We sell and rent skid steer attachments to builders' yards and farms. We need a pair of pallet forks whose spacing the driver sets from the seat, because shifting forks by hand costs time and fingers.

1. Volume: 1,000 a year.
2. Load: 1,300 kg on the pair, centred 760 mm out from the forks' upright faces. The forks must take three times that without lasting set, and the frame must take it once without any.
3. Forks 60 in (1,524 mm) long, entering pallet openings 75 mm high and 200 mm wide.
4. Width over both forks: 300 mm or less closed, 800 mm or more open. They are moved empty, in 3 to 8 s each way at 207 bar. The spacing must hold when the control is released.
5. Fits the ISO 24410 loader plate: 1,144 mm between side guides, 435 mm from the root of the 45 degree top edge to the latch face, two latch wedges.
6. Fork mounting to ISO 2328 class 2A: 407 mm over the bars, 16 mm lips with a 20 degree flank, 76 mm drop.
7. Loader oil: 207 bar, at times 240, at 55 to 95 L/min, through ISO 16028 1/2 in couplers. Pressure parts that aren't bought in must pass 360 bar.
8. A guard at least 750 mm above the blades keeps loads off the loader.
9. Mass: 250 kg at most.
10. The forks come off and go back in the yard without spanners.
11. Outdoor work in mud and rain. Daily greasing is acceptable.
12. Factory cost: USD 1,500 at most.
13. The maker is a welding and machining shop. It can't forge or cast, and its one mill for work over 1.5 m has 1,600 hours a year for this job.

The designer's answer:

**What the load does to a fork**

I size hooks, rails and frame for 1,450 kg at 762 mm, about a tenth over the brief, so each tine carries 725 kg, or 7.1 kN. The top hook holds the tine back while the foot of the shank presses on the lower rail, 407 mm below. The pull on the hook is 7.1 kN x 806 / 407 = 14.1 kN, or about 14.9 kN with the tine's own weight. These two forces and the 7.7 kN of weight on the upper rail govern the hooks, the rails and the frame.

**A thin tine that survives three times its load**

The pallet opening calls for a slim blade. I take 100 x 35 mm flat bar, tapering to 12 mm over the last 650 mm. Bar of 38 mm with a 550 mm taper would carry a tenth more, as the frame does, but the pair would weigh 10 kg more and bring the whole to 255 kg, 5 over the brief. So the tines are sized for the brief's own load, 650 kg or 6.38 kN each at 760 mm.

At the heel the moment is 6.38 kN x 777.5 mm = 4.96 kN·m. The inside radius is 24 mm, and as a curved beam the inner face sees about 340 MPa, or 357 with the blade's weight.

Structural steel S355 would have no margin left. Even in 50 mm bar it would see about 120 MPa of plain bending, 360 at triple load, and each tine would weigh some 20 kg more. So the tines are 42CrMo4, quenched and tempered to 41 HRC, with a yield near 1,150 MPa. Each bare tine weighs about 50 kg.

**Where the cylinders fit**

Each tine needs its own movement. One cylinder between the tines can't work: closed, their centres are 130 mm apart, and opening them takes 700 mm of stroke. A cylinder fixed to the side plate nearest its own tine fails too. With the tine fully out, only 157 mm is left between plate and eye, less than the 350 mm stroke itself.

So each cylinder is fixed to one side plate and drives the tine on the other side. Closed, it measures 637 mm from plate to eye, which puts the eye 65 mm past the middle. The cylinders lie one above the other, 85 mm apart, between the rails. They and the pegs set the frame's depth, with the loader pads 110 mm behind the rail face.

**Enough force, and a speed that costs little**

A laden tine on greased rails resists with about 0.15 x (14.9 + 14.9 + 7.7) = 5.6 kN. The forks are meant to move empty, but drivers will try it loaded. A 32 mm bore with a 25 mm rod would pull only 6.5 kN at 207 bar, too close. A 40 mm bore pushes 1,257 mm² x 20.7 MPa = 26 kN and pulls 16 kN.

A flow divider would keep the tines in step, but it would add cost. Plain tees feed both cylinders, and a 1 mm orifice in each base port sets the speed: about 84 mm/s out and 66 mm/s in.

**Hanging a tine without spanners**

The lower rail has a 106 x 24 mm notch at its middle. The top hook goes over the upper rail, the bottom hook passes through the notch, and the tine slides outward. Closed, 62 mm of the 100 mm bottom hook is still behind the lip, so the tine can't leave by the notch within the stroke.

A peg fixed to the tine could never enter the rod's eye, because the eye stops 65 mm from the middle, where the tine goes in. The peg is therefore loose. It passes through the eye into a block on the shank, and two detent pins hold it.

**A frame that ties the rail to the loader**

With the tines closed, the upper rail alone, pinned at its ends, would see 14.9 kN x 507 mm / 13,600 mm³ = 555 MPa. A 49 mm thick rail would cope, but it would add 8 kg and still need a tie to the pads. I keep the rail at 35 mm and weld a 12.7 mm rib on edge beneath it, 110 mm deep. If only the side plates held it, the rib would see about 307 MPa, under the 355 MPa yield.

The hooks pull some 75 mm above the rib and twist the rail. Two 19 mm knees tie the rail to the pads against this. Bars of 30 x 20 mm stiffen the side plates against the cylinders' thrust.

The loader side has two pads with folded latch plates and 45 degree lips. Above them stands a 4.76 mm backrest in a straight rim of the same plate, level from side plate to side plate and 756 mm above the blades. With clipped corners, a rim 841 mm high in the middle would come down to 614 mm at the side plates, 136 short of the brief. With a quarter of the load leaning on its middle, the rim alone sees 3.2 kN x 1,144 mm / 4 / 8,900 mm³ = 103 MPa. Backrest and rim are S235, and the rest of the welded frame is S355.

**What the shop makes, and how**

- **Plates** are laser cut from stock thicknesses, with holes smaller than the thickness drilled. The pads are then folded. The latch openings run right through the bend.
- **Rails** are sawn bar, with the same milled lip on both.
- **Tines** are bent hot at the heel and cranked up toward the tip. Only the wedge above the blade and the nose are then milled, which keeps the long mill's time short.
- **Hooks and blocks** are sawn from bar, machined, and welded on with preheat before the tine is hardened.
- **Cylinder parts** are mostly turned; port blocks and eyes are milled. The rods are ground and hard chromed against mud, and the barrels are honed after the port blocks are welded on.

Seals, hoses, fittings, couplers, pivot pins, detent pins and screws are bought. The couplers are rated at 250 bar, the hoses at 290 and the fittings at 400.

**Order of assembly**

1. Weld up the rails, rib, side plates and web, then stiffeners, knees, rim, backrest and edge bar. Pads, lips and gussets follow. Paint.
2. Weld hooks and blocks to the tines, then harden and paint.
3. Weld the port blocks to the barrel, hone it, weld on the cap and pin the base to it. Screw the eye on the rod, slide on gland and piston from the tail, and tighten the nut. Push this into the barrel, screw in the gland and test at 360 bar.
4. Screw the cylinders to the side plates and fit the hoses.
5. Lay the frame face down on a pallet, with the tines beside it. The user hangs the tines and pins the pegs.

**Check against the brief**

1. Volume: not shown for the whole shop. Point 13 gives the long mill's hours; those for welding, hardening and the cylinders have to be worked out for 1,000 a year.
2. Load: at triple load the heel sees about 1,070 MPa against 1,150, close enough that a tine must be tested at that load. The hooks' welds are estimated at 290 MPa there and depend on full fusion, so they are to be tested. The frame is also to be tested, above all at the knees' toes and the pads' corners.
3. Forks: met, 1,524 mm long, 100 x 35 mm at most.
4. Width: met, 230 mm closed and 930 mm open. Times work out at 4.2 s out and 5.3 s in, to be tested. The spacing is held by trapped oil, also to be tested.
5. Loader plate: met, 1,144 and 435 mm.
6. Fork mounting: met, 407 mm, 16 mm lips, 76 mm drop.
7. Oil: the couplers and the ratings suit. At 360 bar the barrel's thinnest pressurised wall, 4.2 mm, sees about 198 MPa of hoop stress. The oil holes raise that locally, so the proof test decides.
8. Guard: met. The level rim stands 756 mm above the blades over the full width.
9. Mass: still open. The estimate is 245 kg, knees included, which leaves 5 kg of the 250 for weld metal, paint and oil. These must be added up, and the first set weighed. The tines give up the spare tenth of load for it.
10. Removal: met, with detent pins only. A hoist is needed.
11. Weather: paint, chromed rods, wipers and dust caps serve it. To be tested.
12. Cost: not costed. Material, bought parts and shop hours must be summed against the USD 1,500 before release. Plain tees, orifices and stock bar and plate serve it.
13. Long mill: about 44 min a tine, or 1,460 hours a year, is an estimate to be tested. It takes the 37 min of a 550 mm taper to grow with the taper's length.

Some weak spots remain open. The tines are pushed off their mid-height and may wedge if the rails run dry, at a friction of about 0.5, so greasing matters. One tine can run ahead of the other, and a side push can shift the pair, since oil crosses the tees. Running to either end centres them again. A flow divider would cure the first, and pilot-operated check valves at both ports of each cylinder the second. Neither is in the model yet, and the buyer has still to be asked whether he needs them. The loader runs on its relief valve while the tines move.

design.py (build123d, millimetres) builds the pieces and their assembly, and ends with product, the parts list, where each made piece names the folder of its shop programs. Its other words: bodies: what moves as one, the first standing still; joins: how the copies of a body hold; joints: a tree, each at 0 in the pose drawn; flexible: thin and springy; stops: copies that meet at the end of a range; cables: drawn only; order: each copy with the way it comes from, and how far; show: about six seconds of the product at work; prop: only held or worked on; part_of: the larger machine; in_place: wound, tied or threaded where it sits; yearly: how many are made in a year; spec: the ratings, loads, sizes and flows of such a product. Part 1 of 2:

FILE: design.py
"""Skid steer pallet forks, 60 in, with a hydraulic fork positioner, as shipped: the frame face down on a pallet, the tines beside it.

On the frame, x runs across, y toward its foot (y = 0), and z from the rail face (z = 0) toward the loader.
"""
from math import cos, degrees, radians, sin, tan

from build123d import *



# Frame
THIN, PLATE, SIDE_T, THICK = 4.76, 7.94, 9.53, 12.7  # 3/16, 5/16, 3/8 and 1/2 in plate
HALF = 572  # inside of the side plates
SIDE_H, SIDE_STEP, STEP_H, CORNER_R = 165, -525, 146, 10
RIB_H = 110  # rib, web and edge bar, on which the pads lie
# The plates meet in fillet welds, whose beads are left undrawn
HEAD_Y, RIM_H, BEND_R = -710, 106, 12  # the rim is level, and closes the side plates' ends
BACKREST_Y, BAR_W, BAR_T = -447, 25, 10
SLOT_L, SLOT_W, SLOT_PITCH = 62, 26, 117
SLOTS = [(k * SLOT_PITCH, -566) for k in range(-4, 5)] + [
    (side * x, y) for y, row in ((-473, (58, 210, 440)), (-659, (58, 210))) for x in row for side in (1, -1)]
EXIT_D, EXIT_Y, EXIT_Z = 60, -250, 64
LOOP_SLOT, LOOP_SLOT_AT = (74, 38), (-522, 78)  # the hoses' way through the rib, which keeps them beyond the tine's travel
STIFFENER_W, STIFFENER_T = 30, 20  # along each side plate's front edge, against the cylinder's thrust
# Under each pad a knee ties the upper rail to the lip. It clears the top hook, and hoses pass through its slot
KNEE_X, KNEE_T, KNEE_FOOT, KNEE_TIP, KNEE_SLOT, KNEE_SLOT_Z, PLATE_PLAY = 296, 19.05, 59, 40, 30, 58, 0.5

# Loader face, ISO 24410: 1144 wide, 435 from the root of the 45 degree lips to the latch plates
PAD_W, PAD_TOP_Y, PAD_FOOT_Y, PAD_Z = 282, -505, -62, RIB_H + PLATE
WINDOW, WINDOW_R, WINDOW_AT = (142, 220), 38, (146, -258)
LATCH_ANGLE, LATCH_L, LATCH_R, OPENING_L = 65, 82, 20, 50
OPENINGS = ((37, 74), (114, 232))  # from the side plate
LATCH_SET = BEND_R * tan(radians(LATCH_ANGLE / 2))
LIP_Y, LIP_L, LIP_ANGLE = -497, 66, 45
GUSSET_Y = LIP_Y + (SIDE_H - PLATE - PAD_Z) / tan(radians(LIP_ANGLE)) - PLATE / sin(radians(LIP_ANGLE))

# Rails and hooks, ISO 2328 class 2A: 407 over the lips, lips 16 thick with a 20 degree flank, 76 drop
RAIL_SPAN, RAIL_LIP, FLANK, DROP = 407, 16, 20, 76
RAIL_T, UPPER_RAIL_H, LOWER_RAIL_H, REBATE, REBATE_R = 35, 80, 60, 17, 6.35
RIB_Y, WEB_Y = UPPER_RAIL_H - RAIL_SPAN, -LOWER_RAIL_H - THICK
STIFFENER_L = WEB_Y - RIB_Y - THICK
HOOK_W, HOOK_T, HOOK_L, HOOK_MITRE, FINGER_L = 100, 35, 34, 30, 12
# Each end of a hook is bevelled for a groove weld, which is filled flush and dressed at the slot; its outer edge takes a 14 fillet
GROOVE_DEPTH, GROOVE_ANGLE = 12, 60
GROOVE_W = GROOVE_DEPTH * tan(radians(GROOVE_ANGLE))
FACE_PLAY, HOOK_SLOT, TOP_PLAY, BOTTOM_PLAY = 0.3, RAIL_LIP + 1.5, 0.3, 1.5
NOTCH_W, NOTCH_H = HOOK_W + 6, 24  # for fitting the tines; no bottom hook lines up with it within the stroke

# Tines
BLADE_L, TINE_W, TINE_T, SHANK_H, EDGE_R = 1524, 100, 35, 535, 3  # the shank stands past the top hook for its fillet
HEEL_R = 24  # inside, the tightest bend of this bar
TAPER_L, TIP_T, NOSE_L, TIP_W, TIP_R = 650, 12, 75, 56, 12
BLOCK_T, BLOCK_W = 30, 40
# The peg goes through the rod's eye into the block once the tine hangs. One pin locks it there, another keeps the eye on
PEG_D, PEG_L, PEG_PLAY, PIN_D, PIN_L, LOCK_AT, PIN_AT = 25, 94, 0.3, 6, 48, 17, 84

# Cylinders, along z from the cap's inner face: 26 kN out and 16 kN in at 207 bar
LOWER_Y, UPPER_Y, AXIS_Z = -150, -235, 58
BORE, BARREL_D, BARREL_L, ROD_D, STROKE = 40, 50, 457, 25, 350
SCREW_D, SCREW_L, SCREW_HOLE, SCREW_PITCH, WASHER = 12, 30, 13.5, 86, (13, 25.4, 3)  # M12, class 10.9
# The cap is a clevis, pinned on a bar that is screwed to the side plate: it swings 2 degrees each way and rocks 1
BASE_L, BASE_W, BASE_T, BASE_TAP, PIVOT_AT, SWING_GAP = 112, 25, 45, 21, 23, 1
PIVOT_D, PIVOT_L, PIVOT_PLAY, PIVOT_TIGHT, CLEVIS_W, CHEEK_END = 16, 45, 0.5, 0.03, BASE_W + 1, 19
SPIGOT_L, CAP_T, WELD_BEVEL = 15, 8, 4
SEAT_Z = -(SPIGOT_L + CAP_T + SWING_GAP + BASE_T)  # the side plate
PIVOT_Z = SEAT_Z + PIVOT_AT
EYE_Z, EYE_D, EYE_BORE, EYE_T, NECK_W, NECK_R = 568, 50, 28, 28, 30, 15
CLOSED = EYE_Z - SEAT_Z - HALF  # each eye stands so far past the middle
# Inside of the cylinders
RUN_PLAY, SEAT_PLAY, CHAMFER, PITCH = 0.08, 0.05, 1, 1.5
TAIL_D, TAIL_PITCH, TAIL_THREAD, TAIL_RELIEF = 16, 2, 23, (13, 4)  # M16
STUD_D, STUD_Z, STUD_L, STUD_RELIEF = 18, 480, 22, (15.5, 3)  # M18 x 1.5
PISTON_Z, PISTON_L, PISTON_GROOVE = 21, 36, (30, 6.3)
SEAT_GROOVE, SEAT_GROOVE_Z, ROD_LEAD_IN = (13, 2.8), 42, 3
MOUTH_D, MOUTH_L, MOUTH_RELIEF, LEAD_IN = 44, 16, (44.5, 4), 7  # M44 x 1.5
GLAND_Z = PISTON_Z + PISTON_L + STROKE
GLAND_IN, FLANGE_T, GLAND_NOSE, GLAND_THREAD, GLAND_RELIEF = BARREL_L - GLAND_Z, 10, (32, 8), 18, (41.5, 3)
O_GROOVE, O_GROOVE_Z, BACKUP_T = (35.2, 5.6), 13, 1.4
CUP_GROOVE, CUP_GROOVE_Z, WIPER_SEAT, SPANNER_HOLE = (33, 6.3), 37, (33, 5), (5, 4)
PORT_ZS, PORT_R, OIL_D = (18, GLAND_Z + 4), 48, 5
PORT_RELIEF, PORT_RAMP = (41.6, 6), 3  # lets the piston seal pass the oil hole untouched
PORT_W, PORT_TOP, PORT_L, PORT_BACK = 24, 60, 32, 12
G14, G14_CORE, G14_PITCH, G14_L, RESTRICTOR_D = 13.16, 11.8, 1.337, 12, 1  # G1/4 ports, ISO 228; the orifice gives about 80 mm/s

# Plumbing: DN8 hose with 10L cone ends, M16 x 1.5 (ISO 8434-1); flat-face couplers, ISO 16028 1/2 in
HOSE_D, HOSE_BORE, GUARD_D, GUARD_PITCH = 16, 8, 22, 17  # no bend is tighter than R60
UNION_D, UNION_L, UNION_AF, ADAPTER_HEX = 16, 11, 19, 8
FERRULE_D, FERRULE_L, FERRULE_Z, FERRULE_END, ELBOW_R = 22, 30, 11, 4, 18
TEE_X, TEE_Y, TEE_ZS, TEE_RUN, TEE_BRANCH = 400, UPPER_Y - PORT_R, (AXIS_Z, 94), 24, 68  # a tee in each line feeds both cylinders
TEE_SHOULDER = TEE_Y - RIB_Y - THICK
LOOP_Y = TEE_Y - TEE_BRANCH - FERRULE_Z - ELBOW_R  # the elbows' hoses, at the knees
CLAMP_X, CLAMP_D, COVER_T, CLAMP_H, CLAMP_W, CLAMP_SCREW = 20, 37, 7, 67, 30, 8  # DIN 3015-3, group 3
CLIP_T, CLIP_W, CLIP_ARM = 2, 20, 24  # DIN 3016; the clips hold the hoses' guards clear of eyes, pegs and blocks
WEB_CLIP_AT, RIB_CLIP_AT = (-380, 70), (20, 46)
COUPLER_L, MALE_D, FEMALE_D, CAP_L = 74, 24.5, 38, 22  # under the far pad

# As shipped; the pallet is only packing
DECK, BOARD_T, PALLET_L, PALLET_W = 122, 16, 1219, 1016
FRAME = Pos(0, 0, DECK)
PALLET = Pos(-804, -950) * Rot(0, 0, -4.5)
INNER_TINE = Pos(-644, -868, DECK) * Rot(0, 0, -2.5) * Pos(0, 0, TINE_W / 2)
OUTER_TINE = Pos(-728, -932, DECK - 0.45) * Rot(0, 0, -4.3) * Rot(9.44, 0, 0) * Pos(0, 0, TINE_W / 2)  # leans on the other's peg

UP = (Align.CENTER, Align.CENTER, Align.MIN)
CUT = Mode.SUBTRACT


def step(d, z, length, mode=Mode.ADD):
    """A round step on the z axis of the piece that is being built."""
    with Locations((0, 0, z)):
        Cylinder(d / 2, length, align=UP, mode=mode)


def hexagon(across, z, length):
    """A spanner hexagon on the z axis of the piece that is being built."""
    with BuildSketch(Plane.XY.offset(z)) as flats:
        RegularPolygon(across / 2, 6, major_radius=False)
    extrude(flats.sketch, length)


def rims(d, *zs):
    """The circular edges of that diameter at those heights."""
    return [e for e in edges().filter_by(GeomType.CIRCLE) if abs(2 * e.radius - d) < 0.01 and any(abs(e.arc_center.Z - z) < 0.01 for z in zs)]


def corner(*point):
    return vertices().sort_by_distance(point)[0]


# Frame

def make_side_plate(cylinder_y, hose_exit=False):
    with BuildPart() as plate:
        with BuildSketch():
            Polygon((0, 0), (0, SIDE_H), (SIDE_STEP, SIDE_H), (SIDE_STEP, STEP_H), (HEAD_Y, RIM_H), (HEAD_Y, 0), align=None)
            fillet([corner(0, 0), corner(0, SIDE_H)], CORNER_R)
            with Locations((cylinder_y, AXIS_Z)), GridLocations(SCREW_PITCH, 0, 2, 1):
                Circle(SCREW_HOLE / 2, mode=CUT)
            if hose_exit:
                with Locations((EXIT_Y, EXIT_Z)):
                    Circle(EXIT_D / 2, mode=CUT)
        extrude(amount=SIDE_T)
    return plate.part


def make_near_side_plate():
    return make_side_plate(LOWER_Y, hose_exit=True)


def make_far_side_plate():
    return make_side_plate(UPPER_Y)


def make_rail(height):
    """Along x, the lip's edge at z = 0 and the face at y = 0."""
    with BuildPart() as rail:
        with BuildSketch(Plane.YZ):
            root = (RAIL_LIP + REBATE * tan(radians(FLANK)), -REBATE)
            Polygon((0, 0), (0, -height), (RAIL_T, -height), (RAIL_T, -REBATE), root, (RAIL_LIP, 0), align=None)
            fillet(corner(*root), REBATE_R)
        extrude(amount=HALF, both=True)
    return rail.part


def make_upper_rail():
    return make_rail(UPPER_RAIL_H)


def make_lower_rail():
    bar = make_rail(LOWER_RAIL_H)
    with BuildPart() as rail:
        add(bar)
        Box(NOTCH_W, 2 * RAIL_T, 2 * NOTCH_H, mode=CUT)
    return rail.part


def make_web():
    with BuildPart() as web:
        Box(2 * HALF, RIB_H, THICK, align=(Align.CENTER, Align.MIN, Align.MIN))
        with Locations(WEB_CLIP_AT):
            Hole(CLAMP_SCREW / 2)
    return web.part


def make_knee():
    """x and y are the frame's y and z."""
    with BuildPart() as knee:
        with BuildSketch():
            Polygon((RIB_Y, RAIL_T), (RIB_Y, RIB_H), (PAD_TOP_Y, RIB_H), (PAD_TOP_Y, RIB_H - KNEE_TIP), (RIB_Y - KNEE_FOOT, RAIL_T), align=None)
            chamfer(corner(RIB_Y, RAIL_T), CORNER_R)  # clears the weld of rail and rib
            with Locations((LOOP_Y, RIB_H)):
                SlotOverall(2 * (RIB_H - KNEE_SLOT_Z), KNEE_SLOT, rotation=90, mode=CUT)
            with Locations((BACKREST_Y - BAR_W / 2, RIB_H)):
                Rectangle(BAR_W + PLATE_PLAY, 2 * BAR_T + PLATE_PLAY, mode=CUT)
        extrude(amount=KNEE_T)
    return knee.part


def make_stiffener():
    with BuildPart() as stiffener:
        Box(STIFFENER_W, STIFFENER_L, STIFFENER_T, align=(Align.CENTER, Align.MAX, Align.MIN))
    return stiffener.part


def make_rib():
    with BuildPart() as rib:
        with BuildSketch():
            Rectangle(2 * HALF, RIB_H, align=(Align.CENTER, Align.MIN))
            with Locations(LOOP_SLOT_AT):
                SlotOverall(*LOOP_SLOT, mode=CUT)
            with Locations(*[(TEE_X, z) for z in TEE_ZS]):
                Circle((UNION_D + 0.5) / 2, mode=CUT)
            with Locations((CLAMP_X, sum(TEE_ZS) / 2), RIB_CLIP_AT):
                Circle(CLAMP_SCREW / 2, mode=CUT)
        extrude(amount=THICK)
    return rib.part


def make_rim():
    """Its inside lies on y = 0."""
    with BuildPart() as rim:
        Box(2 * (HALF + SIDE_T), THIN, RIM_H, align=(Align.CENTER, Align.MAX, Align.MIN))
    return rim.part


def make_backrest():
    with BuildPart() as backrest:
        with BuildSketch():
            Polygon((HALF, BACKREST_Y), (-HALF, BACKREST_Y), (-HALF, HEAD_Y), (HALF, HEAD_Y), align=None)
            fillet(vertices().group_by(Axis.Y)[0], BEND_R)  # clears the welds of rim and side plates
            with Locations(*SLOTS):
                SlotOverall(SLOT_L, SLOT_W, mode=CUT)
            with Locations((0, BACKREST_Y)), GridLocations(2 * KNEE_X + KNEE_T, 0, 2, 1):
                Rectangle(KNEE_T + PLATE_PLAY, 2 * (BACKREST_Y - PAD_TOP_Y) + PLATE_PLAY, mode=CUT)
        extrude(amount=THIN)
    return backrest.part


def make_edge_bar():
    with BuildPart() as bar:
        Box(2 * HALF, BAR_W, BAR_T, align=(Align.CENTER, Align.MAX, Align.MAX))
    return bar.part


def make_far_pad():
    """Pad and latch plate in one, x from the side plate and the loader's face at z = 0."""
    bend = Axis((0, PAD_FOOT_Y - LATCH_SET, BEND_R), (1, 0, 0))
    latch = Location(bend.position, (LATCH_ANGLE, 0, 0)) * Pos(0, 0, -BEND_R)
    with BuildPart() as pad:
        with BuildSketch():
            with Locations((0, PAD_TOP_Y)):
                Rectangle(PAD_W, bend.position.Y - PAD_TOP_Y, align=Align.MIN)
            with Locations(WINDOW_AT):
                RectangleRounded(*WINDOW, WINDOW_R, mode=CUT)
        extrude(amount=-PLATE)
        revolve(faces().sort_by(Axis.Y)[-1], bend, LATCH_ANGLE)
        with BuildSketch(latch):
            Rectangle(PAD_W, LATCH_L - LATCH_SET, align=Align.MIN)
            fillet(vertices().group_by(Axis.Y)[-1], LATCH_R)
        extrude(amount=-PLATE)
        for x0, x1 in OPENINGS:  # for the loader's wedges; they run through the bend
            with Locations(Pos(x0, bend.position.Y)):
                Box(x1 - x0, 2 * BEND_R, 2 * BEND_R, align=(Align.MIN, Align.MIN, Align.CENTER), mode=CUT)
            with Locations(latch * Pos(x0, 0)):
                Box(x1 - x0, OPENING_L - LATCH_SET, PLATE, align=(Align.MIN, Align.MIN, Align.MAX), mode=CUT)
    return pad.part


def make_near_pad():
    return mirror(make_far_pad(), Plane.YZ)


def make_lip():
    with BuildPart() as lip:
        with BuildSketch():
            Rectangle(PAD_W, LIP_L, align=Align.MIN)
            fillet(corner(PAD_W, LIP_L), CORNER_R)
        extrude(amount=PLATE)
    return lip.part


def make_gusset():
    with BuildPart() as gusset:
        with BuildSketch():
            Polygon((0, 0), (0, SIDE_STEP - GUSSET_Y), (PAD_W / 10, SIDE_STEP - GUSSET_Y), (PAD_W, -PLATE), (PAD_W, 0), align=None)
        extrude(amount=PLATE)
    return gusset.part


# Tines

def make_tine():
    """Flat bar, the blade's underside on y = 0 and the shank's back on x = 0. The tip is cranked up, and its top cut level."""
    tip = TINE_T + BLADE_L
    with BuildPart() as tine:
        with BuildLine():
            FilletPolyline((0, SHANK_H), (0, 0), (tip - TAPER_L, 0), (tip + TAPER_L, 2 * (TINE_T - TIP_T)), radius=HEEL_R + TINE_T)
        with BuildSketch(Plane.XZ.offset(-SHANK_H)):
            RectangleRounded(TINE_T, TINE_W, EDGE_R, align=(Align.MIN, Align.CENTER))
        sweep()
        with Locations((tip, TINE_T)):
            Box(3 * TAPER_L, SHANK_H, 2 * TINE_W, align=(Align.CENTER, Align.MIN, Align.CENTER), mode=CUT)
        with BuildSketch(Plane.XZ):
            Polygon((0, -TINE_W), (tip - 2 * NOSE_L, TIP_W / 2 - TINE_W), (tip, -TIP_W / 2), (tip, TIP_W / 2), (tip - 2 * NOSE_L, TINE_W - TIP_W / 2), (0, TINE_W), align=None)
            fillet(vertices().group_by(Axis.X)[-1], TIP_R)
        extrude(amount=SHANK_H, both=True, mode=Mode.INTERSECT)
    return tine.part


def make_hook(mitre_angle=HOOK_MITRE):
    """Welded on at y = 0; the floor of its slot is z = 0 and the finger points up."""
    mitre = HOOK_T / 2 * tan(radians(mitre_angle))
    with BuildPart() as hook:
        with BuildSketch(Plane.YZ):
            Polygon((0, FINGER_L - HOOK_L - mitre), (HOOK_T, FINGER_L - HOOK_L + mitre), (HOOK_T, FINGER_L),
                    (HOOK_SLOT + FINGER_L * tan(radians(FLANK)), FINGER_L), (HOOK_SLOT, 0), (0, 0), align=None)
        extrude(amount=HOOK_W / 2, both=True)
        with BuildSketch():
            Polygon((HOOK_W / 2 - GROOVE_DEPTH, 0), (HOOK_W / 2, 0), (HOOK_W / 2, GROOVE_W), align=None)
            mirror(about=Plane.YZ)
        extrude(amount=HOOK_L, both=True, mode=CUT)
    return hook.part


def make_bottom_hook():
    """Sawn square, so that its outer edge ends close on the heel."""
    return make_hook(mitre_angle=0)


def make_drive_block():
    with BuildPart() as block:
        Box(TINE_W, BLOCK_W, BLOCK_T, align=UP)
        with Locations((0, 0, BLOCK_T)):
            CounterSinkHole(PEG_D / 2, PEG_D / 2 + 2 * CHAMFER, counter_sink_angle=90)
        with Locations(Pos(0, 0, LOCK_AT) * Rot(90, 0, 0)):
            Hole((PIN_D + PEG_PLAY) / 2)
    return block.part


def make_peg():
    with BuildPart() as peg:
        step(PEG_D - PEG_PLAY, 0, PEG_L)
        chamfer(rims(PEG_D - PEG_PLAY, 0, PEG_L), 2 * CHAMFER)
        with Locations(Pos(0, 0, LOCK_AT) * Rot(90, 0, 0), Pos(0, 0, PIN_AT) * Rot(0, 90, 0)):
            Hole((PIN_D + PEG_PLAY) / 2)
    return peg.part


def make_detent_pin():
    # Its spring ball is left undrawn
    with BuildPart() as pin:
        step(PIN_D, -PIN_L, PIN_L)
        step(10, 0, 7)
    return pin.part


# Cylinders

def make_base():
    """It seats on z = 0."""
    with BuildPart() as base:
        Box(BASE_L, BASE_W, BASE_T, align=UP)
        with Locations(Pos(0, 0, PIVOT_AT) * Rot(90, 0, 0)):
            Hole((PIVOT_D + PIVOT_PLAY) / 2)
        with GridLocations(SCREW_PITCH, 0, 2, 1):
            step(SCREW_D, 0, BASE_TAP, CUT)
            step(10.2, 0, BASE_TAP + 5, CUT)
    return base.part


def make_cap():
    end = PIVOT_Z - CHEEK_END
    with BuildPart() as cap:
        step(BORE - RUN_PLAY, -SPIGOT_L, SPIGOT_L)  # centres the barrel and backs the weld
        step(BARREL_D, end, -SPIGOT_L - end)
        chamfer(rims(BARREL_D, -SPIGOT_L), WELD_BEVEL)
        chamfer(rims(BORE - RUN_PLAY, 0) + rims(BARREL_D, end), CHAMFER)
        with Locations((0, 0, end)):
            Box(BASE_L, CLEVIS_W, -SPIGOT_L - CAP_T - end, align=UP, mode=CUT)
        with Locations(Pos(0, 0, PIVOT_Z) * Rot(90, 0, 0)):
            Hole((PIVOT_D - PIVOT_TIGHT) / 2)
    return cap.part


def make_barrel():
    relief = BARREL_L - MOUTH_L - MOUTH_RELIEF[1]
    with BuildPart() as barrel:
        step(BARREL_D, -SPIGOT_L, SPIGOT_L + BARREL_L)
        chamfer(rims(BARREL_D, -SPIGOT_L), WELD_BEVEL)
        step(BORE, -SPIGOT_L, SPIGOT_L + BARREL_L, CUT)
        step(MOUTH_D, BARREL_L - MOUTH_L, MOUTH_L, CUT)
        step(MOUTH_RELIEF[0], relief, MOUTH_RELIEF[1], CUT)
        with Locations((0, 0, relief - LEAD_IN)):  # eases the seals in
            Cone(BORE / 2, BORE / 2 + CHAMFER, LEAD_IN, align=UP, mode=CUT)
        with BuildSketch(Plane.XZ), Locations((0, PORT_ZS[1])):
            r, half = PORT_RELIEF[0] / 2, PORT_RELIEF[1] / 2
            Polygon((BORE / 2, -half - PORT_RAMP), (r, -half), (r, half), (BORE / 2, half + PORT_RAMP), align=None)
        revolve(axis=Axis.Z, mode=CUT)
        with Locations(*[Pos(0, 0, z) * Rot(0, 90, 0) for z in PORT_ZS]):
            Cylinder(OIL_D / 2, BARREL_D, align=UP, mode=CUT)
    return barrel.part


def make_port_block():
    """An elbow that sits on the barrel: the z axis is the barrel's, and z = 0 the oil hole."""
    mouth = PORT_L - PORT_BACK
    with BuildPart() as block:
        with BuildSketch(Plane.XY.offset(-PORT_BACK)):
            Rectangle(PORT_TOP, PORT_W, align=(Align.MIN, Align.CENTER))
            Circle(BARREL_D / 2, mode=CUT)
        extrude(amount=PORT_L)
        with Locations((PORT_R, 0, 0)):
            step(G14, mouth - G14_L - 2, G14_L + 2, CUT)
            step(G14_CORE, -OIL_D / 2, mouth, CUT)
        with Locations(Rot(0, 90, 0)):
            Cylinder(OIL_D / 2, PORT_R, align=UP, mode=CUT)
    return block.part

def make_gland():
    with BuildPart() as gland:
        step(GLAND_NOSE[0], 0, GLAND_NOSE[1])  # stops the piston and keeps the port open
        step(BORE - RUN_PLAY, GLAND_NOSE[1], GLAND_IN - GLAND_THREAD - GLAND_NOSE[1])
        step(MOUTH_D, GLAND_IN - GLAND_THREAD, GLAND_THREAD - GLAND_RELIEF[1])
        step(GLAND_RELIEF[0], GLAND_IN - GLAND_RELIEF[1], GLAND_RELIEF[1])
        step(BARREL_D, GLAND_IN, FLANGE_T)
        chamfer(rims(BORE - RUN_PLAY, GLAND_NOSE[1]) + rims(MOUTH_D, GLAND_IN - GLAND_THREAD) + rims(BARREL_D, GLAND_IN + FLANGE_T), CHAMFER)
        step(BORE, O_GROOVE_Z, O_GROOVE[1], CUT)
        step(O_GROOVE[0], O_GROOVE_Z, O_GROOVE[1])
        step(ROD_D, 0, GLAND_IN + FLANGE_T, CUT)
        step(CUP_GROOVE[0], CUP_GROOVE_Z, CUP_GROOVE[1], CUT)
        step(WIPER_SEAT[0], GLAND_IN + FLANGE_T - WIPER_SEAT[1], WIPER_SEAT[1], CUT)
        with Locations((0, 0, GLAND_IN + FLANGE_T / 2)), PolarLocations(BARREL_D / 2, 2), Locations(Rot(0, 90, 0)):
            Hole(SPANNER_HOLE[0] / 2, SPANNER_HOLE[1])
    return gland.part


def make_piston():
    groove = (PISTON_L - PISTON_GROOVE[1]) / 2
    with BuildPart() as piston:
        step(BORE - RUN_PLAY, 0, PISTON_L)
        chamfer(rims(BORE - RUN_PLAY, 0, PISTON_L), CHAMFER)
        step(BORE, groove, PISTON_GROOVE[1], CUT)
        step(PISTON_GROOVE[0], groove, PISTON_GROOVE[1])
        step(TAIL_D, 0, PISTON_L, CUT)
        chamfer(rims(TAIL_D, PISTON_L), CHAMFER / 2)
    return piston.part


def make_rod():
    d, shoulder, seat = ROD_D - RUN_PLAY, PISTON_Z + PISTON_L, TAIL_THREAD + TAIL_RELIEF[1]
    with BuildPart() as rod:
        step(TAIL_D, 0, TAIL_THREAD)
        step(TAIL_RELIEF[0], TAIL_THREAD, TAIL_RELIEF[1])
        step(TAIL_D - SEAT_PLAY, seat, shoulder - seat)
        step(TAIL_D, SEAT_GROOVE_Z, SEAT_GROOVE[1], CUT)
        step(SEAT_GROOVE[0], SEAT_GROOVE_Z, SEAT_GROOVE[1])
        with Locations((0, 0, shoulder)):  # eases the gland's seals on
            Cone(d / 2 - CHAMFER, d / 2, ROD_LEAD_IN, align=UP)
        step(d, shoulder + ROD_LEAD_IN, STUD_Z - ROD_LEAD_IN - shoulder)
        step(STUD_RELIEF[0], STUD_Z, STUD_RELIEF[1])
        step(STUD_D, STUD_Z + STUD_RELIEF[1], STUD_L - STUD_RELIEF[1])
        chamfer(rims(TAIL_D, 0) + rims(STUD_D, STUD_Z + STUD_L), 1.5 * CHAMFER)
        chamfer(rims(d, STUD_Z), CHAMFER / 2)
    return rod.part


def make_eye():
    """The bore along z, the neck toward -x."""
    neck = EYE_Z - STUD_Z
    with BuildPart() as eye:
        with BuildSketch():
            Circle(EYE_D / 2)
            Rectangle(neck, NECK_W, align=(Align.MAX, Align.CENTER))
            fillet(vertices().group_by(Axis.X)[1], NECK_R)
            Circle(EYE_BORE / 2, mode=CUT)
        extrude(amount=EYE_T / 2, both=True)
        with Locations(Pos(-neck, 0) * Rot(0, 90, 0)):
            step(STUD_D, 0, STUD_L + 3, CUT)
            step(STUD_D - PITCH, 0, STUD_L + 7, CUT)
    return eye.part


# Bought parts

def make_ring(bore, outside, length):
    # A seal or washer by its free sizes
    with BuildPart() as ring:
        step(outside, 0, length)
        step(bore, 0, length, CUT)
    return ring.part


def make_pivot_pin():
    with BuildPart() as pin:
        Cylinder(PIVOT_D / 2, PIVOT_L)
        chamfer(edges().filter_by(GeomType.CIRCLE), CHAMFER)
    return pin.part


def make_rod_seal():
    """A U-cup whose lips face the oil, at z = 0."""
    bore, outside, length = ROD_D / 2, CUP_GROOVE[0] / 2, 5.7
    with BuildPart() as cup:
        with BuildSketch(Plane.XZ):
            Polygon((bore - 0.5, 0), (bore + 1, 0), (bore + 2, 2), (outside - 1, 0), (outside + 0.4, 0), (outside, length), (bore, length), align=None)
        revolve(axis=Axis.Z)
    return cup.part


def make_o_ring(bore, cord):
    with BuildPart() as ring:
        Torus((bore + cord) / 2, cord / 2)
    return ring.part


def make_nut(across, height, collar=0):
    with BuildPart() as nut:
        hexagon(across, 0, height)
        if collar:
            step(across - 2, height, collar)
        step(UNION_D, 0, height + collar, CUT)
    return nut.part


def make_screw(d, length, socket):
    with BuildPart() as screw:
        step(d, -length, length)
        if socket:
            step(1.5 * d, 0, d)
            chamfer(rims(1.5 * d, d), CHAMFER)
            with BuildSketch(Plane.XY.offset(d)):
                RegularPolygon(socket / 2, 6, major_radius=False)
            extrude(amount=-d / 2, mode=CUT)
        else:
            hexagon(13, 0, 5.3)
    return screw.part


def make_adapter(bore):
    with BuildPart() as adapter:
        step(G14, -G14_L, G14_L)
        hexagon(UNION_AF, 0, ADAPTER_HEX)
        step(UNION_D, ADAPTER_HEX, UNION_L)
        step(HOSE_BORE, -G14_L, G14_L, CUT)
        step(bore, 0, ADAPTER_HEX, CUT)
        step(HOSE_BORE, ADAPTER_HEX, UNION_L, CUT)
    return adapter.part


def make_tee():
    """The run along x, the bulkhead branch along z."""
    with BuildPart() as tee:
        Box(UNION_AF, UNION_AF, UNION_AF)
        Cylinder(UNION_D / 2, 2 * TEE_RUN, rotation=(0, 90, 0))
        step(UNION_D, 0, TEE_BRANCH)
        hexagon(22, TEE_SHOULDER - ADAPTER_HEX, ADAPTER_HEX)
        Cylinder(HOSE_BORE / 2, 2 * TEE_RUN, rotation=(0, 90, 0), mode=CUT)
        step(HOSE_BORE, 0, TEE_BRANCH, CUT)
    return tee.part


STRAIGHT = Pos(0, 0, FERRULE_Z)  # where a hose end's ferrule begins
ELBOW = Pos(ELBOW_R + FERRULE_END, 0, FERRULE_Z + ELBOW_R) * Rot(0, 90, 0)


def make_hose_end(ferrule):
    """A swivel nut that seats on a cone at z = 0, a tube and a crimped ferrule."""
    with BuildPart() as end:
        with BuildLine():
            if ferrule is STRAIGHT:
                Line((0, 0, 0), ferrule.position)
            else:
                FilletPolyline((0, 0, 0), (0, 0, ferrule.position.Z), ferrule.position, radius=ELBOW_R)
        with BuildSketch():
            Circle(HOSE_BORE / 2 + 2)
            Circle(HOSE_BORE / 2, mode=CUT)
        sweep()
        hexagon(UNION_AF, 1 - UNION_L, UNION_L + 5)
        step(UNION_D, -UNION_L, UNION_L, CUT)
        step(HOSE_BORE, 0, FERRULE_Z, CUT)
        with Locations(ferrule):
            step(FERRULE_D, 0, FERRULE_L)
            step(HOSE_BORE, 0, FERRULE_L, CUT)
            step(HOSE_D, FERRULE_END, FERRULE_L, CUT)
    return end.part


def make_hose(start, through, end):
    # From ferrule to ferrule. The spiral guard is drawn with the hose, as slanted bands
    a, b = ([(ferrule * Pos(0, 0, z)).position for z in (FERRULE_END, FERRULE_L + 2)] for ferrule in (start, end))
    ways = (a[1] - a[0]).normalized(), (b[0] - b[1]).normalized()
    path = Wire([Line(*a), Spline(a[1], *through, b[1], tangents=ways, tangent_scalars=(1, 1)), Line(b[1], b[0])])
    length = path.length

    def ring(s, d, slant=0):
        way = (path % (s / length)).rotate(Axis.Z, slant)
        return Edge.make_circle(d / 2, Plane(path @ (s / length), way.cross(Vector(0, 0, 1)), way))

    count = int((length - 2 * FERRULE_L - 4) / GUARD_PITCH)
    bands = [length / 2 + (k - count / 2) * GUARD_PITCH for k in range(count)]
    rings = [ring(0, HOSE_D), ring(FERRULE_L - 3, HOSE_D),
             *[ring(s + ahead, d, 12) for s in bands for ahead, d in ((0, GUARD_D - 3), (2, GUARD_D), (GUARD_PITCH - 2, GUARD_D))],
             ring(length - FERRULE_L + 3, HOSE_D), ring(length, HOSE_D),
             *[ring(s, HOSE_BORE) for s in (length, *bands[::-1], 0)]]
    return Solid(Shell([Face.make_surface_from_curves(rings[k - 1], rings[k]) for k in range(len(rings))]))


def make_hose_clamp():
    # A twin clamp: both halves and the cover plate as one
    with BuildPart() as clamp:
        Box(CLAMP_W, CLAMP_H, CLAMP_D + COVER_T, align=UP)
        step(CLAMP_SCREW + 1, 0, CLAMP_D + COVER_T, CUT)
        with Locations((0, 0, CLAMP_D / 2)), GridLocations(0, TEE_ZS[1] - TEE_ZS[0], 1, 2):
            Cylinder(GUARD_D / 2 - 0.3, CLAMP_W, rotation=(0, 90, 0), mode=CUT)
    return clamp.part


def make_hose_clip():
    """Its screw on the z axis, the hose along x."""
    r = GUARD_D / 2 + CLIP_T
    with BuildPart() as clip:
        with BuildSketch(Plane.YZ):
            with Locations((-CLIP_W / 2, 0)):
                Rectangle(CLIP_ARM + CLIP_W / 2, CLIP_T, align=Align.MIN)
            with Locations((CLIP_ARM, r)):
                Circle(r)
                Circle(GUARD_D / 2 - 0.3, mode=CUT)
        extrude(amount=CLIP_W / 2, both=True)
        Hole((CLAMP_SCREW + 0.4) / 2)
    return clip.part


def make_coupler(nose):
    # Its valve is left undrawn
    with BuildPart() as coupler:
        step(UNION_D, 0, UNION_L)
        hexagon(32, UNION_L, 16)
        step(32, UNION_L + 16, COUPLER_L - UNION_L - 41)
        step(nose, COUPLER_L - 25, 25)
        step(HOSE_BORE, 0, COUPLER_L, CUT)
    return coupler.part


def make_dust_cap(nose):
    with BuildPart() as cap:
        step(nose + 4, 2 - CAP_L, CAP_L)
        chamfer(rims(nose + 4, 2), CHAMFER)
        step(nose - 1, -CAP_L, CAP_L, CUT)
    return cap.part


def make_cable_tie():
    with BuildPart() as tie:
        with BuildSketch():
            SlotCenterToCenter(GUARD_D + 1.5, GUARD_D + 2)
            with Locations((GUARD_D + 4, 0)):
                Rectangle(6, 6)
                Rectangle(1.2, 50, align=(Align.CENTER, Align.MAX))
            SlotCenterToCenter(GUARD_D + 1.5, GUARD_D - 0.4, mode=CUT)
        extrude(amount=4.8)
    return tie.part


def make_pallet():
    with BuildPart() as pallet:
        with Locations(*[(0, k * (PALLET_W - 38) / 2, BOARD_T) for k in range(3)]):
            Box(PALLET_L, 38, DECK - 2 * BOARD_T, align=Align.MIN)
        with BuildSketch(Plane.XZ), Locations((PALLET_L / 2, BOARD_T)), GridLocations(680, 0, 2, 1):
            RectangleRounded(230, 76, 20)
        extrude(amount=-PALLET_W, mode=CUT)
        with Locations(*[(k * (PALLET_L - 100) / 7, 0, DECK - BOARD_T) for k in range(8)], *[(k * (PALLET_L - 100) / 2, 0, 0) for k in range(3)]):
            Box(100, PALLET_W, BOARD_T, align=Align.MIN)
    return pallet.part


# Places on the frame

def at(origin, z, x=None):
    return Plane(origin=origin, x_dir=x, z_dir=z).location


def across(y):
    """A plate on edge, from y toward the head."""
    return at((0, y + THICK, 0), (0, -1, 0), (1, 0, 0))


def both_sides(place):
    """A flat piece at the far side plate, and its copy turned over at the near one."""
    return [Pos(-HALF, 0) * place, Pos(HALF, 0) * place * Pos(0, 0, PLATE) * Rot(0, 180, 0)]


# The lower cylinder is screwed to the near side plate and drives the far tine; the upper one the other way round.
CYLINDERS = [at((side * (HALF + SEAT_Z), y, AXIS_Z), (-side, 0, 0), (0, side, 0)) for side, y in ((1, LOWER_Y), (-1, UPPER_Y))]
PORTS = [cylinder * Pos(PORT_R, 0, z + PORT_L - PORT_BACK) for cylinder in CYLINDERS for z in PORT_ZS]  # base, rod, base, rod
TEES = [at((TEE_X, TEE_Y, z), (0, -1, 0), (1, 0, 0)) for z in TEE_ZS]  # to the bases, to the rod sides
COUPLERS = [at((-451, -259, 132), (0.25, 0.85, -0.45)), at((-391, -240, 118), (0.61, 0.6, -0.52))]  # stowed in the far pad's window
ELBOWS = [tee * Pos(0, 0, TEE_BRANCH) * Rot(0, 0, turn) for tee, turn in zip(TEES, (171, 180))]
ENDS = [*[port * Pos(0, 0, ADAPTER_HEX + UNION_L) for port in PORTS],
        *[tee * Rot(0, turn, 0) * Pos(0, 0, TEE_RUN) for turn in (-90, 90) for tee in TEES],
        *[coupler * Rot(180, 0, 0) for coupler in COUPLERS]]
CLIP_SEATS = [at((x, y, z), (0, way, 0), (1, 0, 0)) for (x, z), y, way in ((WEB_CLIP_AT, WEB_Y, -1), (RIB_CLIP_AT, RIB_Y + THICK, 1))]
CLIPS = [CLIP_SEATS[0], CLIP_SEATS[0] * Pos(0, 0, CLIP_T) * Rot(0, 0, 180), CLIP_SEATS[1]]  # two share a screw
IN_CLIPS = [[(clip * Pos(0, CLIP_ARM, GUARD_D / 2 + CLIP_T)).position + Vector(x, 0, 0) for x in (CLIP_W, 0, -CLIP_W)] for clip in CLIPS]
IN_CLAMP = [[(CLAMP_X + x, RIB_Y - CLAMP_D / 2, z) for x in (-CLAMP_W, 0, CLAMP_W)] for z in TEE_ZS]
HOSES = {  # the hose ends that each joins, by their numbers, and its way between them, with slack
    "Lower base hose": (0, [(290, -92, 52), (150, -87, 84), (0, -87, 96), (-190, -87, 84), *IN_CLIPS[0], (-455, -94, 95), (-506, -137, 97), (-522, -200, 97), (-521, -258, 95),
                            (-506, -320, 82), (-455, -366, 74), (-380, LOOP_Y, 73), (-305, LOOP_Y, 73), (-170, -385, 62), *IN_CLAMP[0], (180, -362, 68), (290, LOOP_Y, 73)], 10),
    "Lower rod hose": (1, [(-80, -92, 66), (-200, -87, 26), *IN_CLIPS[1], (-470, -91, 56), (-526, -122, 77), (-547, -180, 94), (-548, -245, 97), (-537, -320, 84),
                           (-488, -378, 90), (-400, -385, 97), (-305, LOOP_Y, 97), (-170, -400, 96), *IN_CLAMP[1], (180, -365, 96), (290, LOOP_Y, 96)], 11),
    "Upper base hose": (2, [(-290, -296, 88), (-150, -300, 28), *IN_CLIPS[2][::-1], (125, -300, 19), (250, -296, 64)], 4),
    "Upper rod hose": (3, [(80, -296, 44), (215, -297, 97)], 5),
    "Base supply hose": (6, [(520, -273, 56), (576, -262, 53), (638, -296, 50), (684, -372, 48), (702, -464, 45), (700, -560, 45), (664, -654, 45), (594, -732, 48),
                             (496, -790, 52), (390, -823, 60), (284, -840, 75), (170, -843, 93), (60, -836, 110), (-55, -822, 128), (-159, -780, 150), (-244, -704, 175),
                             (-310, -606, 195), (-378, -490, 200), (-440, -385, 186)], 8),
    "Rod supply hose": (7, [(520, -273, 86), (576, -262, 76), (638, -297, 74), (682, -378, 72), (694, -470, 69), (694, -564, 69), (660, -656, 69), (592, -734, 72),
                            (494, -789, 77), (391, -823, 84), (292, -839, 98), (190, -843, 114), (80, -835, 131), (-31, -820, 148), (-131, -777, 164), (-213, -704, 182),
                            (-283, -599, 196), (-350, -482, 198), (-410, -380, 190), (-432, -318, 172)], 9)}
FERRULES = [end * STRAIGHT for end in ENDS] + [elbow * ELBOW for elbow in ELBOWS]

# The tines, each in the order of the cylinders
LYING = [OUTER_TINE, INNER_TINE]
HUNG = [FRAME * at((side * CLOSED, DROP, -FACE_PLAY), (-1, 0, 0), (0, 0, -1)) for side in (-1, 1)]
PEGS = [tine * at((0, DROP - y, 0), (-1, 0, 0), (0, 0, side)) for tine, y, side in zip(LYING, (LOWER_Y, UPPER_Y), (1, -1))]
PINS = [Pos(0, BLOCK_W / 2, LOCK_AT) * Rot(-90, 0, 0), Pos(PEG_D / 2, 0, PIN_AT) * Rot(0, 90, 0)]  # on each peg
HOOKS = [at((0, DROP + RAIL_SPAN + TOP_PLAY, 0), (0, -1, 0), (0, 0, 1)), at((0, DROP - BOTTOM_PLAY, 0), (0, 1, 0), (0, 0, -1))]


def swing(lying, hung):
    """The turn (point, axis, angle) and the slide along z that bring a tine from where it lies to where it hangs."""
    def to(point):
        return (hung * lying.inverse() * Pos(point)).position

    start = to((0, 0, 0))
    axis = (to((0, 1, 0)) - start - Vector(0, 1, 0)).cross(to((0, 0, 1)) - start - Vector(0, 0, 1)).normalized()
    axis *= 1 if axis.X > 0 else -1
    slide = start.dot(axis) / axis.Z
    chord = start - Vector(0, 0, slide)
    angle = chord.get_signed_angle(to(chord) - start, axis) % 360
    return chord / 2 + axis.cross(chord) / (2 * tan(radians(angle / 2))), axis, angle, slide


if __name__ == "__main__":
    def on_cylinders(piece, *places):
        return [FRAME * cylinder * place * piece for cylinder in CYLINDERS for place in places]

    def along(z):
        return Pos(0, 0, z)

    def on_frame(piece, places):
        return [FRAME * place * piece for place in places]

    hoses = {name: FRAME * make_hose(FERRULES[a], way, FERRULES[b]) for name, (a, way, b) in HOSES.items()}
    heads = [Pos(x, 0, SEAT_Z - SIDE_T) * Rot(180, 0, 0) for x in (SCREW_PITCH / 2, -SCREW_PITCH / 2)]
    clamp = FRAME * at((CLAMP_X, RIB_Y, sum(TEE_ZS) / 2), (0, -1, 0), (1, 0, 0))
    tine, hook, bottom_hook, block, peg, pin = make_tine(), make_hook(), make_bottom_hook(), make_drive_block(), make_peg(), make_detent_pin()
    assembly = Compound(children=[
        PALLET * make_pallet(),  # Pallet-1
        FRAME * Plane.YZ.offset(HALF).location * make_near_side_plate(),  # Near side plate-1
        FRAME * Plane.YZ.offset(-HALF - SIDE_T).location * make_far_side_plate(),  # Far side plate-1
        FRAME * Pos(0, -RAIL_SPAN) * Rot(90, 0, 0) * make_upper_rail(),  # Upper rail-1
        FRAME * Rot(90, 180, 0) * make_lower_rail(),  # Lower rail-1
        FRAME * across(RIB_Y) * make_rib(),  # Rib-1
        FRAME * across(WEB_Y) * make_web(),  # Web-1
        *on_frame(make_stiffener(), [Pos(side * (HALF - STIFFENER_W / 2), WEB_Y) for side in (1, -1)]),  # Stiffener
        *on_frame(make_knee(), [Plane.YZ.offset(x).location for x in (KNEE_X, -KNEE_X - KNEE_T)]),  # Knee
        FRAME * Pos(0, HEAD_Y) * make_rim(),  # Rim-1
        FRAME * along(RIB_H - BAR_T - THIN) * make_backrest(),  # Backrest-1
        FRAME * Pos(0, BACKREST_Y, RIB_H) * make_edge_bar(),  # Edge bar-1
        FRAME * Pos(HALF, 0, PAD_Z) * make_near_pad(),  # Near pad-1
        FRAME * Pos(-HALF, 0, PAD_Z) * make_far_pad(),  # Far pad-1
        *on_frame(make_lip(), both_sides(Pos(0, LIP_Y, PAD_Z) * Rot(LIP_ANGLE, 0, 0))),  # Lip
        *on_frame(make_gusset(), both_sides(Pos(0, GUSSET_Y, SIDE_H - PLATE))),  # Gusset
        *[place * tine for place in LYING],  # Tine
        *[place * HOOKS[0] * hook for place in LYING],  # Hook
        *[place * HOOKS[1] * bottom_hook for place in LYING],  # Bottom hook
        *[place * block for place in PEGS],  # Drive block
        *[place * peg for place in PEGS],  # Peg
        *[place * on * pin for place in PEGS for on in PINS],  # Detent pin
        *on_cylinders(make_base(), along(SEAT_Z)),  # Base
        *on_cylinders(make_pivot_pin(), along(PIVOT_Z) * Rot(90, 0, 0)),  # Pivot pin
        *on_cylinders(make_cap(), along(0)),  # Cap
        *on_cylinders(make_barrel(), along(0)),  # Barrel
        *on_cylinders(make_port_block(), *map(along, PORT_ZS)),  # Port block
        *on_cylinders(make_gland(), along(GLAND_Z)),  # Gland
        *on_cylinders(make_o_ring(35, 3), along(GLAND_Z + O_GROOVE_Z + 2.2)),  # Gland O-ring
        *on_cylinders(make_ring(O_GROOVE[0], BORE, BACKUP_T), along(GLAND_Z + O_GROOVE_Z + O_GROOVE[1] - BACKUP_T)),  # Back-up ring
        *on_cylinders(make_rod_seal(), along(GLAND_Z + CUP_GROOVE_Z + 0.6)),  # Rod seal
        *on_cylinders(make_ring(ROD_D - 1, WIPER_SEAT[0] + 0.3, WIPER_SEAT[1]), along(BARREL_L + FLANGE_T - WIPER_SEAT[1])),  # Wiper
        *on_cylinders(make_rod(), along(0)),  # Rod
        *on_cylinders(make_piston(), along(PISTON_Z)),  # Piston

        *on_cylinders(make_ring(PISTON_GROOVE[0], BORE + 1.4, 4.6), along(PISTON_Z + PISTON_L / 2 - 2.3)),  # Piston seal
        *on_cylinders(make_o_ring(13, 2), along(SEAT_GROOVE_Z + SEAT_GROOVE[1] / 2)),  # Piston O-ring
        *on_cylinders(make_nut(24, 14.8, 4.8), along(PISTON_Z) * Rot(180, 0, 0)),  # Piston nut
        *on_cylinders(make_eye(), at((0, 0, EYE_Z), (0, 1, 0), (0, 0, 1))),  # Eye
        *on_cylinders(make_ring(*WASHER), *heads),  # Washer
        *on_cylinders(make_screw(SCREW_D, SCREW_L, 10), *[head * along(WASHER[2]) for head in heads]),  # Base screw
        *on_frame(make_adapter(RESTRICTOR_D), PORTS[::2]),  # Restrictor
        *on_frame(make_adapter(HOSE_BORE), PORTS[1::2]),  # Adapter
        *on_frame(make_tee(), TEES),  # Tee
        *on_frame(make_nut(24, 8), [tee * along(TEE_SHOULDER + THICK) for tee in TEES]),  # Bulkhead nut
        *on_frame(make_hose_end(STRAIGHT), ENDS),  # Hose end
        *on_frame(make_hose_end(ELBOW), ELBOWS),  # Elbow hose end
        hoses["Lower base hose"],  # Lower base hose-1
        hoses["Lower rod hose"],  # Lower rod hose-1
        hoses["Upper base hose"],  # Upper base hose-1
        hoses["Upper rod hose"],  # Upper rod hose-1
        hoses["Base supply hose"],  # Base supply hose-1
        hoses["Rod supply hose"],  # Rod supply hose-1
        clamp * make_hose_clamp(),  # Hose clamp-1
        clamp * along(CLAMP_D + COVER_T) * make_screw(CLAMP_SCREW, 55, 0),  # Clamp screw-1
        *on_frame(make_hose_clip(), CLIPS),  # Hose clip
        *on_frame(make_screw(CLAMP_SCREW, 12, 0), [clip * along(CLIP_T) for clip in CLIPS[1:]]),  # Clip screw
        FRAME * COUPLERS[0] * make_coupler(FEMALE_D),  # Female coupler-1
        FRAME * COUPLERS[1] * make_coupler(MALE_D),  # Male coupler-1
        FRAME * COUPLERS[0] * along(COUPLER_L) * make_dust_cap(FEMALE_D),  # Female dust cap-1
        FRAME * COUPLERS[1] * along(COUPLER_L) * make_dust_cap(MALE_D),  # Male dust cap-1
        FRAME * at((70, -835, 120.5), (1, 0, -0.15), (0.15, 0, 1)) * make_cable_tie(),  # Cable tie-1
    ])

S235, S355, CRMO = "mild steel S235", "structural steel S355", "alloy steel 42CrMo4"
BLACK, ZINC, RED = "#20242a paint", "zinc steel", "#c8202c plastic"
SIDES = ["Near side plate-1", "Far side plate-1"]
END_NAMES = [f"Hose end-{k + 1}" for k in range(len(ENDS))] + ["Elbow hose end-1", "Elbow hose end-2"]
FRAME_COPIES = [
    ("Near side plate, Far side plate, Upper rail, Lower rail, Rib, Web, Rim, Backrest, Edge bar, Near pad, Far pad, Hose clamp, Clamp screw, Cable tie", 1),
    (", ".join([*HOSES, "Female coupler, Male coupler, Female dust cap, Male dust cap"]), 1),
    ("Stiffener, Knee, Lip, Gusset, Base, Pivot pin, Cap, Barrel, Gland, Gland O-ring, Back-up ring, Rod seal, Wiper", 2),
    ("Restrictor, Adapter, Tee, Bulkhead nut, Elbow hose end, Clip screw", 2), ("Hose clip", 3), ("Port block, Base screw, Washer", 4), ("Hose end", len(ENDS))]


def made(material, *names, finish=BLACK, **more):
    return {name: {"folder": name.lower().replace(" ", "_"), "material": material, "finish": finish, **more} for name in names}


def thread(male, d, pitch, start, end):
    start, end = (p if isinstance(p, tuple) else (0, 0, p) for p in (start, end))
    return {"male": male, "d": d, "pitch": pitch, "from": start, "to": end}


def fitting(name, *threads):
    return {"bought": name, "material": "steel", "finish": ZINC, "threads": threads}


def rubber(name, material="rubber NBR", finish="black rubber"):
    return {"bought": name, "material": material, "finish": finish}


def put(names, way, travel):
    return {"put": names.split(", "), "from": way, "travel": travel}


def flexed(name):
    return {"put": [name], "in_place": "opened"}


def spread(stroke, seconds):
    return {"move": {"rod 1.slide": stroke, "rod 2.slide": stroke}, "seconds": seconds}


def cylinder_steps(n):
    out, port = (2 * n - 3, 0, 0), (0, 3 - 2 * n, 0)  # the way the rod goes out; the side of the ports
    back = (-out[0], 0, 0)
    return [
        {"group": f"gland {n}", "steps": [{"put": [f"Gland-{n}"]}, *[flexed(f"{seal}-{n}") for seal in ("Rod seal", "Back-up ring", "Gland O-ring")], put(f"Wiper-{n}", out, 10)]},
        {"group": f"piston {n}", "steps": [{"put": [f"Piston-{n}"]}, flexed(f"Piston seal-{n}")]},
        # The eye goes on first, and holds the rod while the piston nut is tightened.
        {"group": f"rod {n}", "steps": [{"put": [f"Rod-{n}"]}, put(f"Eye-{n}", out, 30), put(f"@gland {n}", back, BARREL_L + 20),
                                        flexed(f"Piston O-ring-{n}"), put(f"@piston {n}", back, 70), put(f"Piston nut-{n}", back, 30)]},
        {"group": f"cylinder {n}", "steps": [
            {"put": [f"Barrel-{n}"]}, put(f"Port block-{2 * n - 1}, Port block-{2 * n}", port, 30), put(f"Cap-{n}", back, 30),
            put(f"Base-{n}", back, 50), put(f"Pivot pin-{n}", (0, 0, 1), 55), put(f"@rod {n}", out, BARREL_L + 10), put(f"Restrictor-{n}, Adapter-{n}", out, 20)]},
        # It is proof-tested at 360 bar here.
        {"put": [f"@cylinder {n}"], "path": [(40 * out[0], 0, 0), (0, 0, -120)]},
        put(f"Washer-{2 * n - 1}, Washer-{2 * n}", back, 10), put(f"Base screw-{2 * n - 1}, Base screw-{2 * n}", back, 35)]


def coupler_steps(kind, k):
    nose = Plane(COUPLERS[k]).z_dir
    return [{"group": kind, "steps": [{"put": [END_NAMES[8 + k]]}, put(f"{kind} coupler-1", nose, 30), put(f"{kind} dust cap-1", nose, 30)]},
            put(f"@{kind}", -nose, 2 * COUPLER_L)]


def tine_steps(n):
    back = Plane(PEGS[n - 1]).z_dir
    return [{"group": f"tine {n}", "steps": [
        {"put": [f"Tine-{n}"]}, put(f"Hook-{n}, Bottom hook-{n}, Drive block-{n}", back, 20), put(f"Peg-{n}", back, 40),
        *[put(f"Detent pin-{k}", Plane(PEGS[n - 1] * pin).z_dir, PIN_OUT) for k, pin in enumerate(PINS, 2 * n - 1)]]},
        put(f"@tine {n}", (0, 0, 1), 250)]


# In use: the frame is stood up, its rails are greased and the pegs are drawn. Each tine is hooked on the upper rail at the middle, swung in
# through the notch and pushed outward by hand, clear of the other. Then its block is lined up with the eye, and the peg is put in and pinned.
# The loader's shut valve holds the spacing; a side push on the pair, whose oil can cross the tees, is held by the friction of rails and seals
RAISED, SLANT, CLEAR, PIN_OUT, PEG_OUT, ARC_R, ASIDE = {"frame.slide": 300, "frame.turn": -90}, 14, 350, 70, 40, 50000, 80
joints = [{"name": "frame", "type": "turn-slide", "on": "pallet", "moves": "frame", "at": FRAME.position, "axis": (0, 0, 1), "about": (1, 0, 0),
           "range": {"slide": (0, RAISED["frame.slide"]), "turn": (RAISED["frame.turn"], 0)}, "loose": True}]
hanging, pegging, hung = [], {}, {}
for n, side, y in ((2, 1, UPPER_Y), (1, -1, LOWER_Y)):
    point, axis, angle, home = swing(LYING[n - 1], HUNG[n - 1])
    hooked = home - (RAIL_SPAN + y) * sin(radians(SLANT))
    notch, aside = degrees(CLOSED / ARC_R), -degrees(ASIDE / ARC_R)
    pins = {f"pin {k}": PEGS[n - 1] * pin for k, pin in enumerate(PINS, 2 * n - 1)}
    ahead, unpinned = {f"peg {n}.slide": home - CLEAR, f"peg {n}.turn": angle}, dict.fromkeys(pins, PIN_OUT)
    hanging += [{f"peg {n}.slide": home - CLEAR}, {**ahead, **unpinned, f"rod {n}.turn": -side * SLANT}, {f"tine {n}.slide": PEG_OUT},
                {f"peg {n}.slide": hooked + PEG_OUT, f"tine {n}.turn": notch}, {f"peg {n}.slide": home + PEG_OUT, f"rod {n}.turn": 0}, {f"tine {n}.turn": aside}]
    joints += [
        {"name": f"rod {n}", "type": "turn-slide", "on": "frame", "moves": f"rod {n}", "at": (FRAME * CYLINDERS[n - 1]).position, "axis": (side, 0, 0),
         "range": {"slide": (0, STROKE), "turn": sorted((0, -side * SLANT))}, "holds_by": [f"Piston seal-{n}", f"Barrel-{n}"], "after": {**RAISED, **ahead}},
        {"name": f"peg {n}", "type": "turn-slide", "on": f"rod {n}", "moves": f"peg {n}", "at": point, "axis": (0, 0, 1), "about": axis,
         "range": {"slide": (home - CLEAR, 0), "turn": (0, angle)}, "loose": True, "after": {**RAISED, **hung, f"peg {n}.slide": home - CLEAR}},
        {"name": f"tine {n}", "type": "turn-slide", "on": f"peg {n}", "moves": f"tine {n}", "at": (PEGS[n - 1] * Pos(0, ARC_R)).position, "axis": -Plane(PEGS[n - 1]).z_dir,
         "range": {"slide": (0, PEG_OUT), "turn": (aside, notch)}, "loose": True, "after": {**RAISED, **ahead, **unpinned, f"tine {n}.slide": PEG_OUT}},
        *[{"name": name, "type": "slide", "on": f"{on} {n}", "moves": name, "at": place.position, "axis": Plane(place).z_dir,
           "range": (0, PIN_OUT), how: True, "after": RAISED} for (name, place), on, how in zip(pins.items(), ("tine", "peg"), ("loose", "comes_out"))]]
    hung = {f"peg {n}.slide": home, f"peg {n}.turn": angle}
    pegging |= {f"peg {n}.slide": home, f"tine {n}.slide": 0}
hanging += [{"tine 1.turn": 0, "tine 2.turn": 0}, pegging, {f"pin {k + 1}": 0 for k in range(4)}]
TETHER = [["frame", (FRAME * COUPLERS[0] * Pos(0, 0, z)).position + Vector(0, y, up), way]  # a dust cap's strap; the other cap's is left undrawn
          for z, y, up, way in ((-30, 8, 8, (0, 0.4, 1)), (-8, 30, 30, (0.3, 1, -0.4)), (COUPLER_L - 10, 13, 12, (0, -0.3, -1)))]
UNION = thread(False, UNION_D, PITCH, 1 - UNION_L, 0)

product = {
    "name": "Skid steer pallet forks with hydraulic fork positioner, 60 in",
    "yearly": 1000,
    "part_of": "skid steer loader",
    "pieces": {
        **made(S355, "Near side plate", "Far side plate", "Upper rail", "Lower rail", "Rib", "Web", "Stiffener", "Knee", "Edge bar", "Near pad", "Far pad", "Lip", "Gusset", "Base"),
        **made(S235, "Rim", "Backrest"),
        **made(CRMO, "Tine", "Hook", "Bottom hook", "Drive block"),
        **made(CRMO, "Peg", finish="blackened steel"),
        **made(S355, "Barrel", threads=[thread(False, MOUTH_D, PITCH, BARREL_L - MOUTH_L, BARREL_L)]),
        **made(S355, "Cap", "Port block"),
        **made("ductile iron", "Gland", threads=[thread(True, MOUTH_D, PITCH, GLAND_IN - GLAND_THREAD, GLAND_IN - GLAND_RELIEF[1])]),
        **made("ductile iron", "Piston", finish="steel"),
        **made("steel C45", "Rod", finish="chrome", threads=[thread(True, TAIL_D, TAIL_PITCH, 0, TAIL_THREAD), thread(True, STUD_D, PITCH, STUD_Z + STUD_RELIEF[1], STUD_Z + STUD_L)]),
        **made(S355, "Eye", threads=[thread(False, STUD_D, PITCH, (STUD_Z - EYE_Z, 0, 0), (STUD_Z - EYE_Z + STUD_L + 3, 0, 0))]),
        "Gland O-ring": {"bought": "ORING 35x3"}, "Piston O-ring": {"bought": "ORING 13x2"},
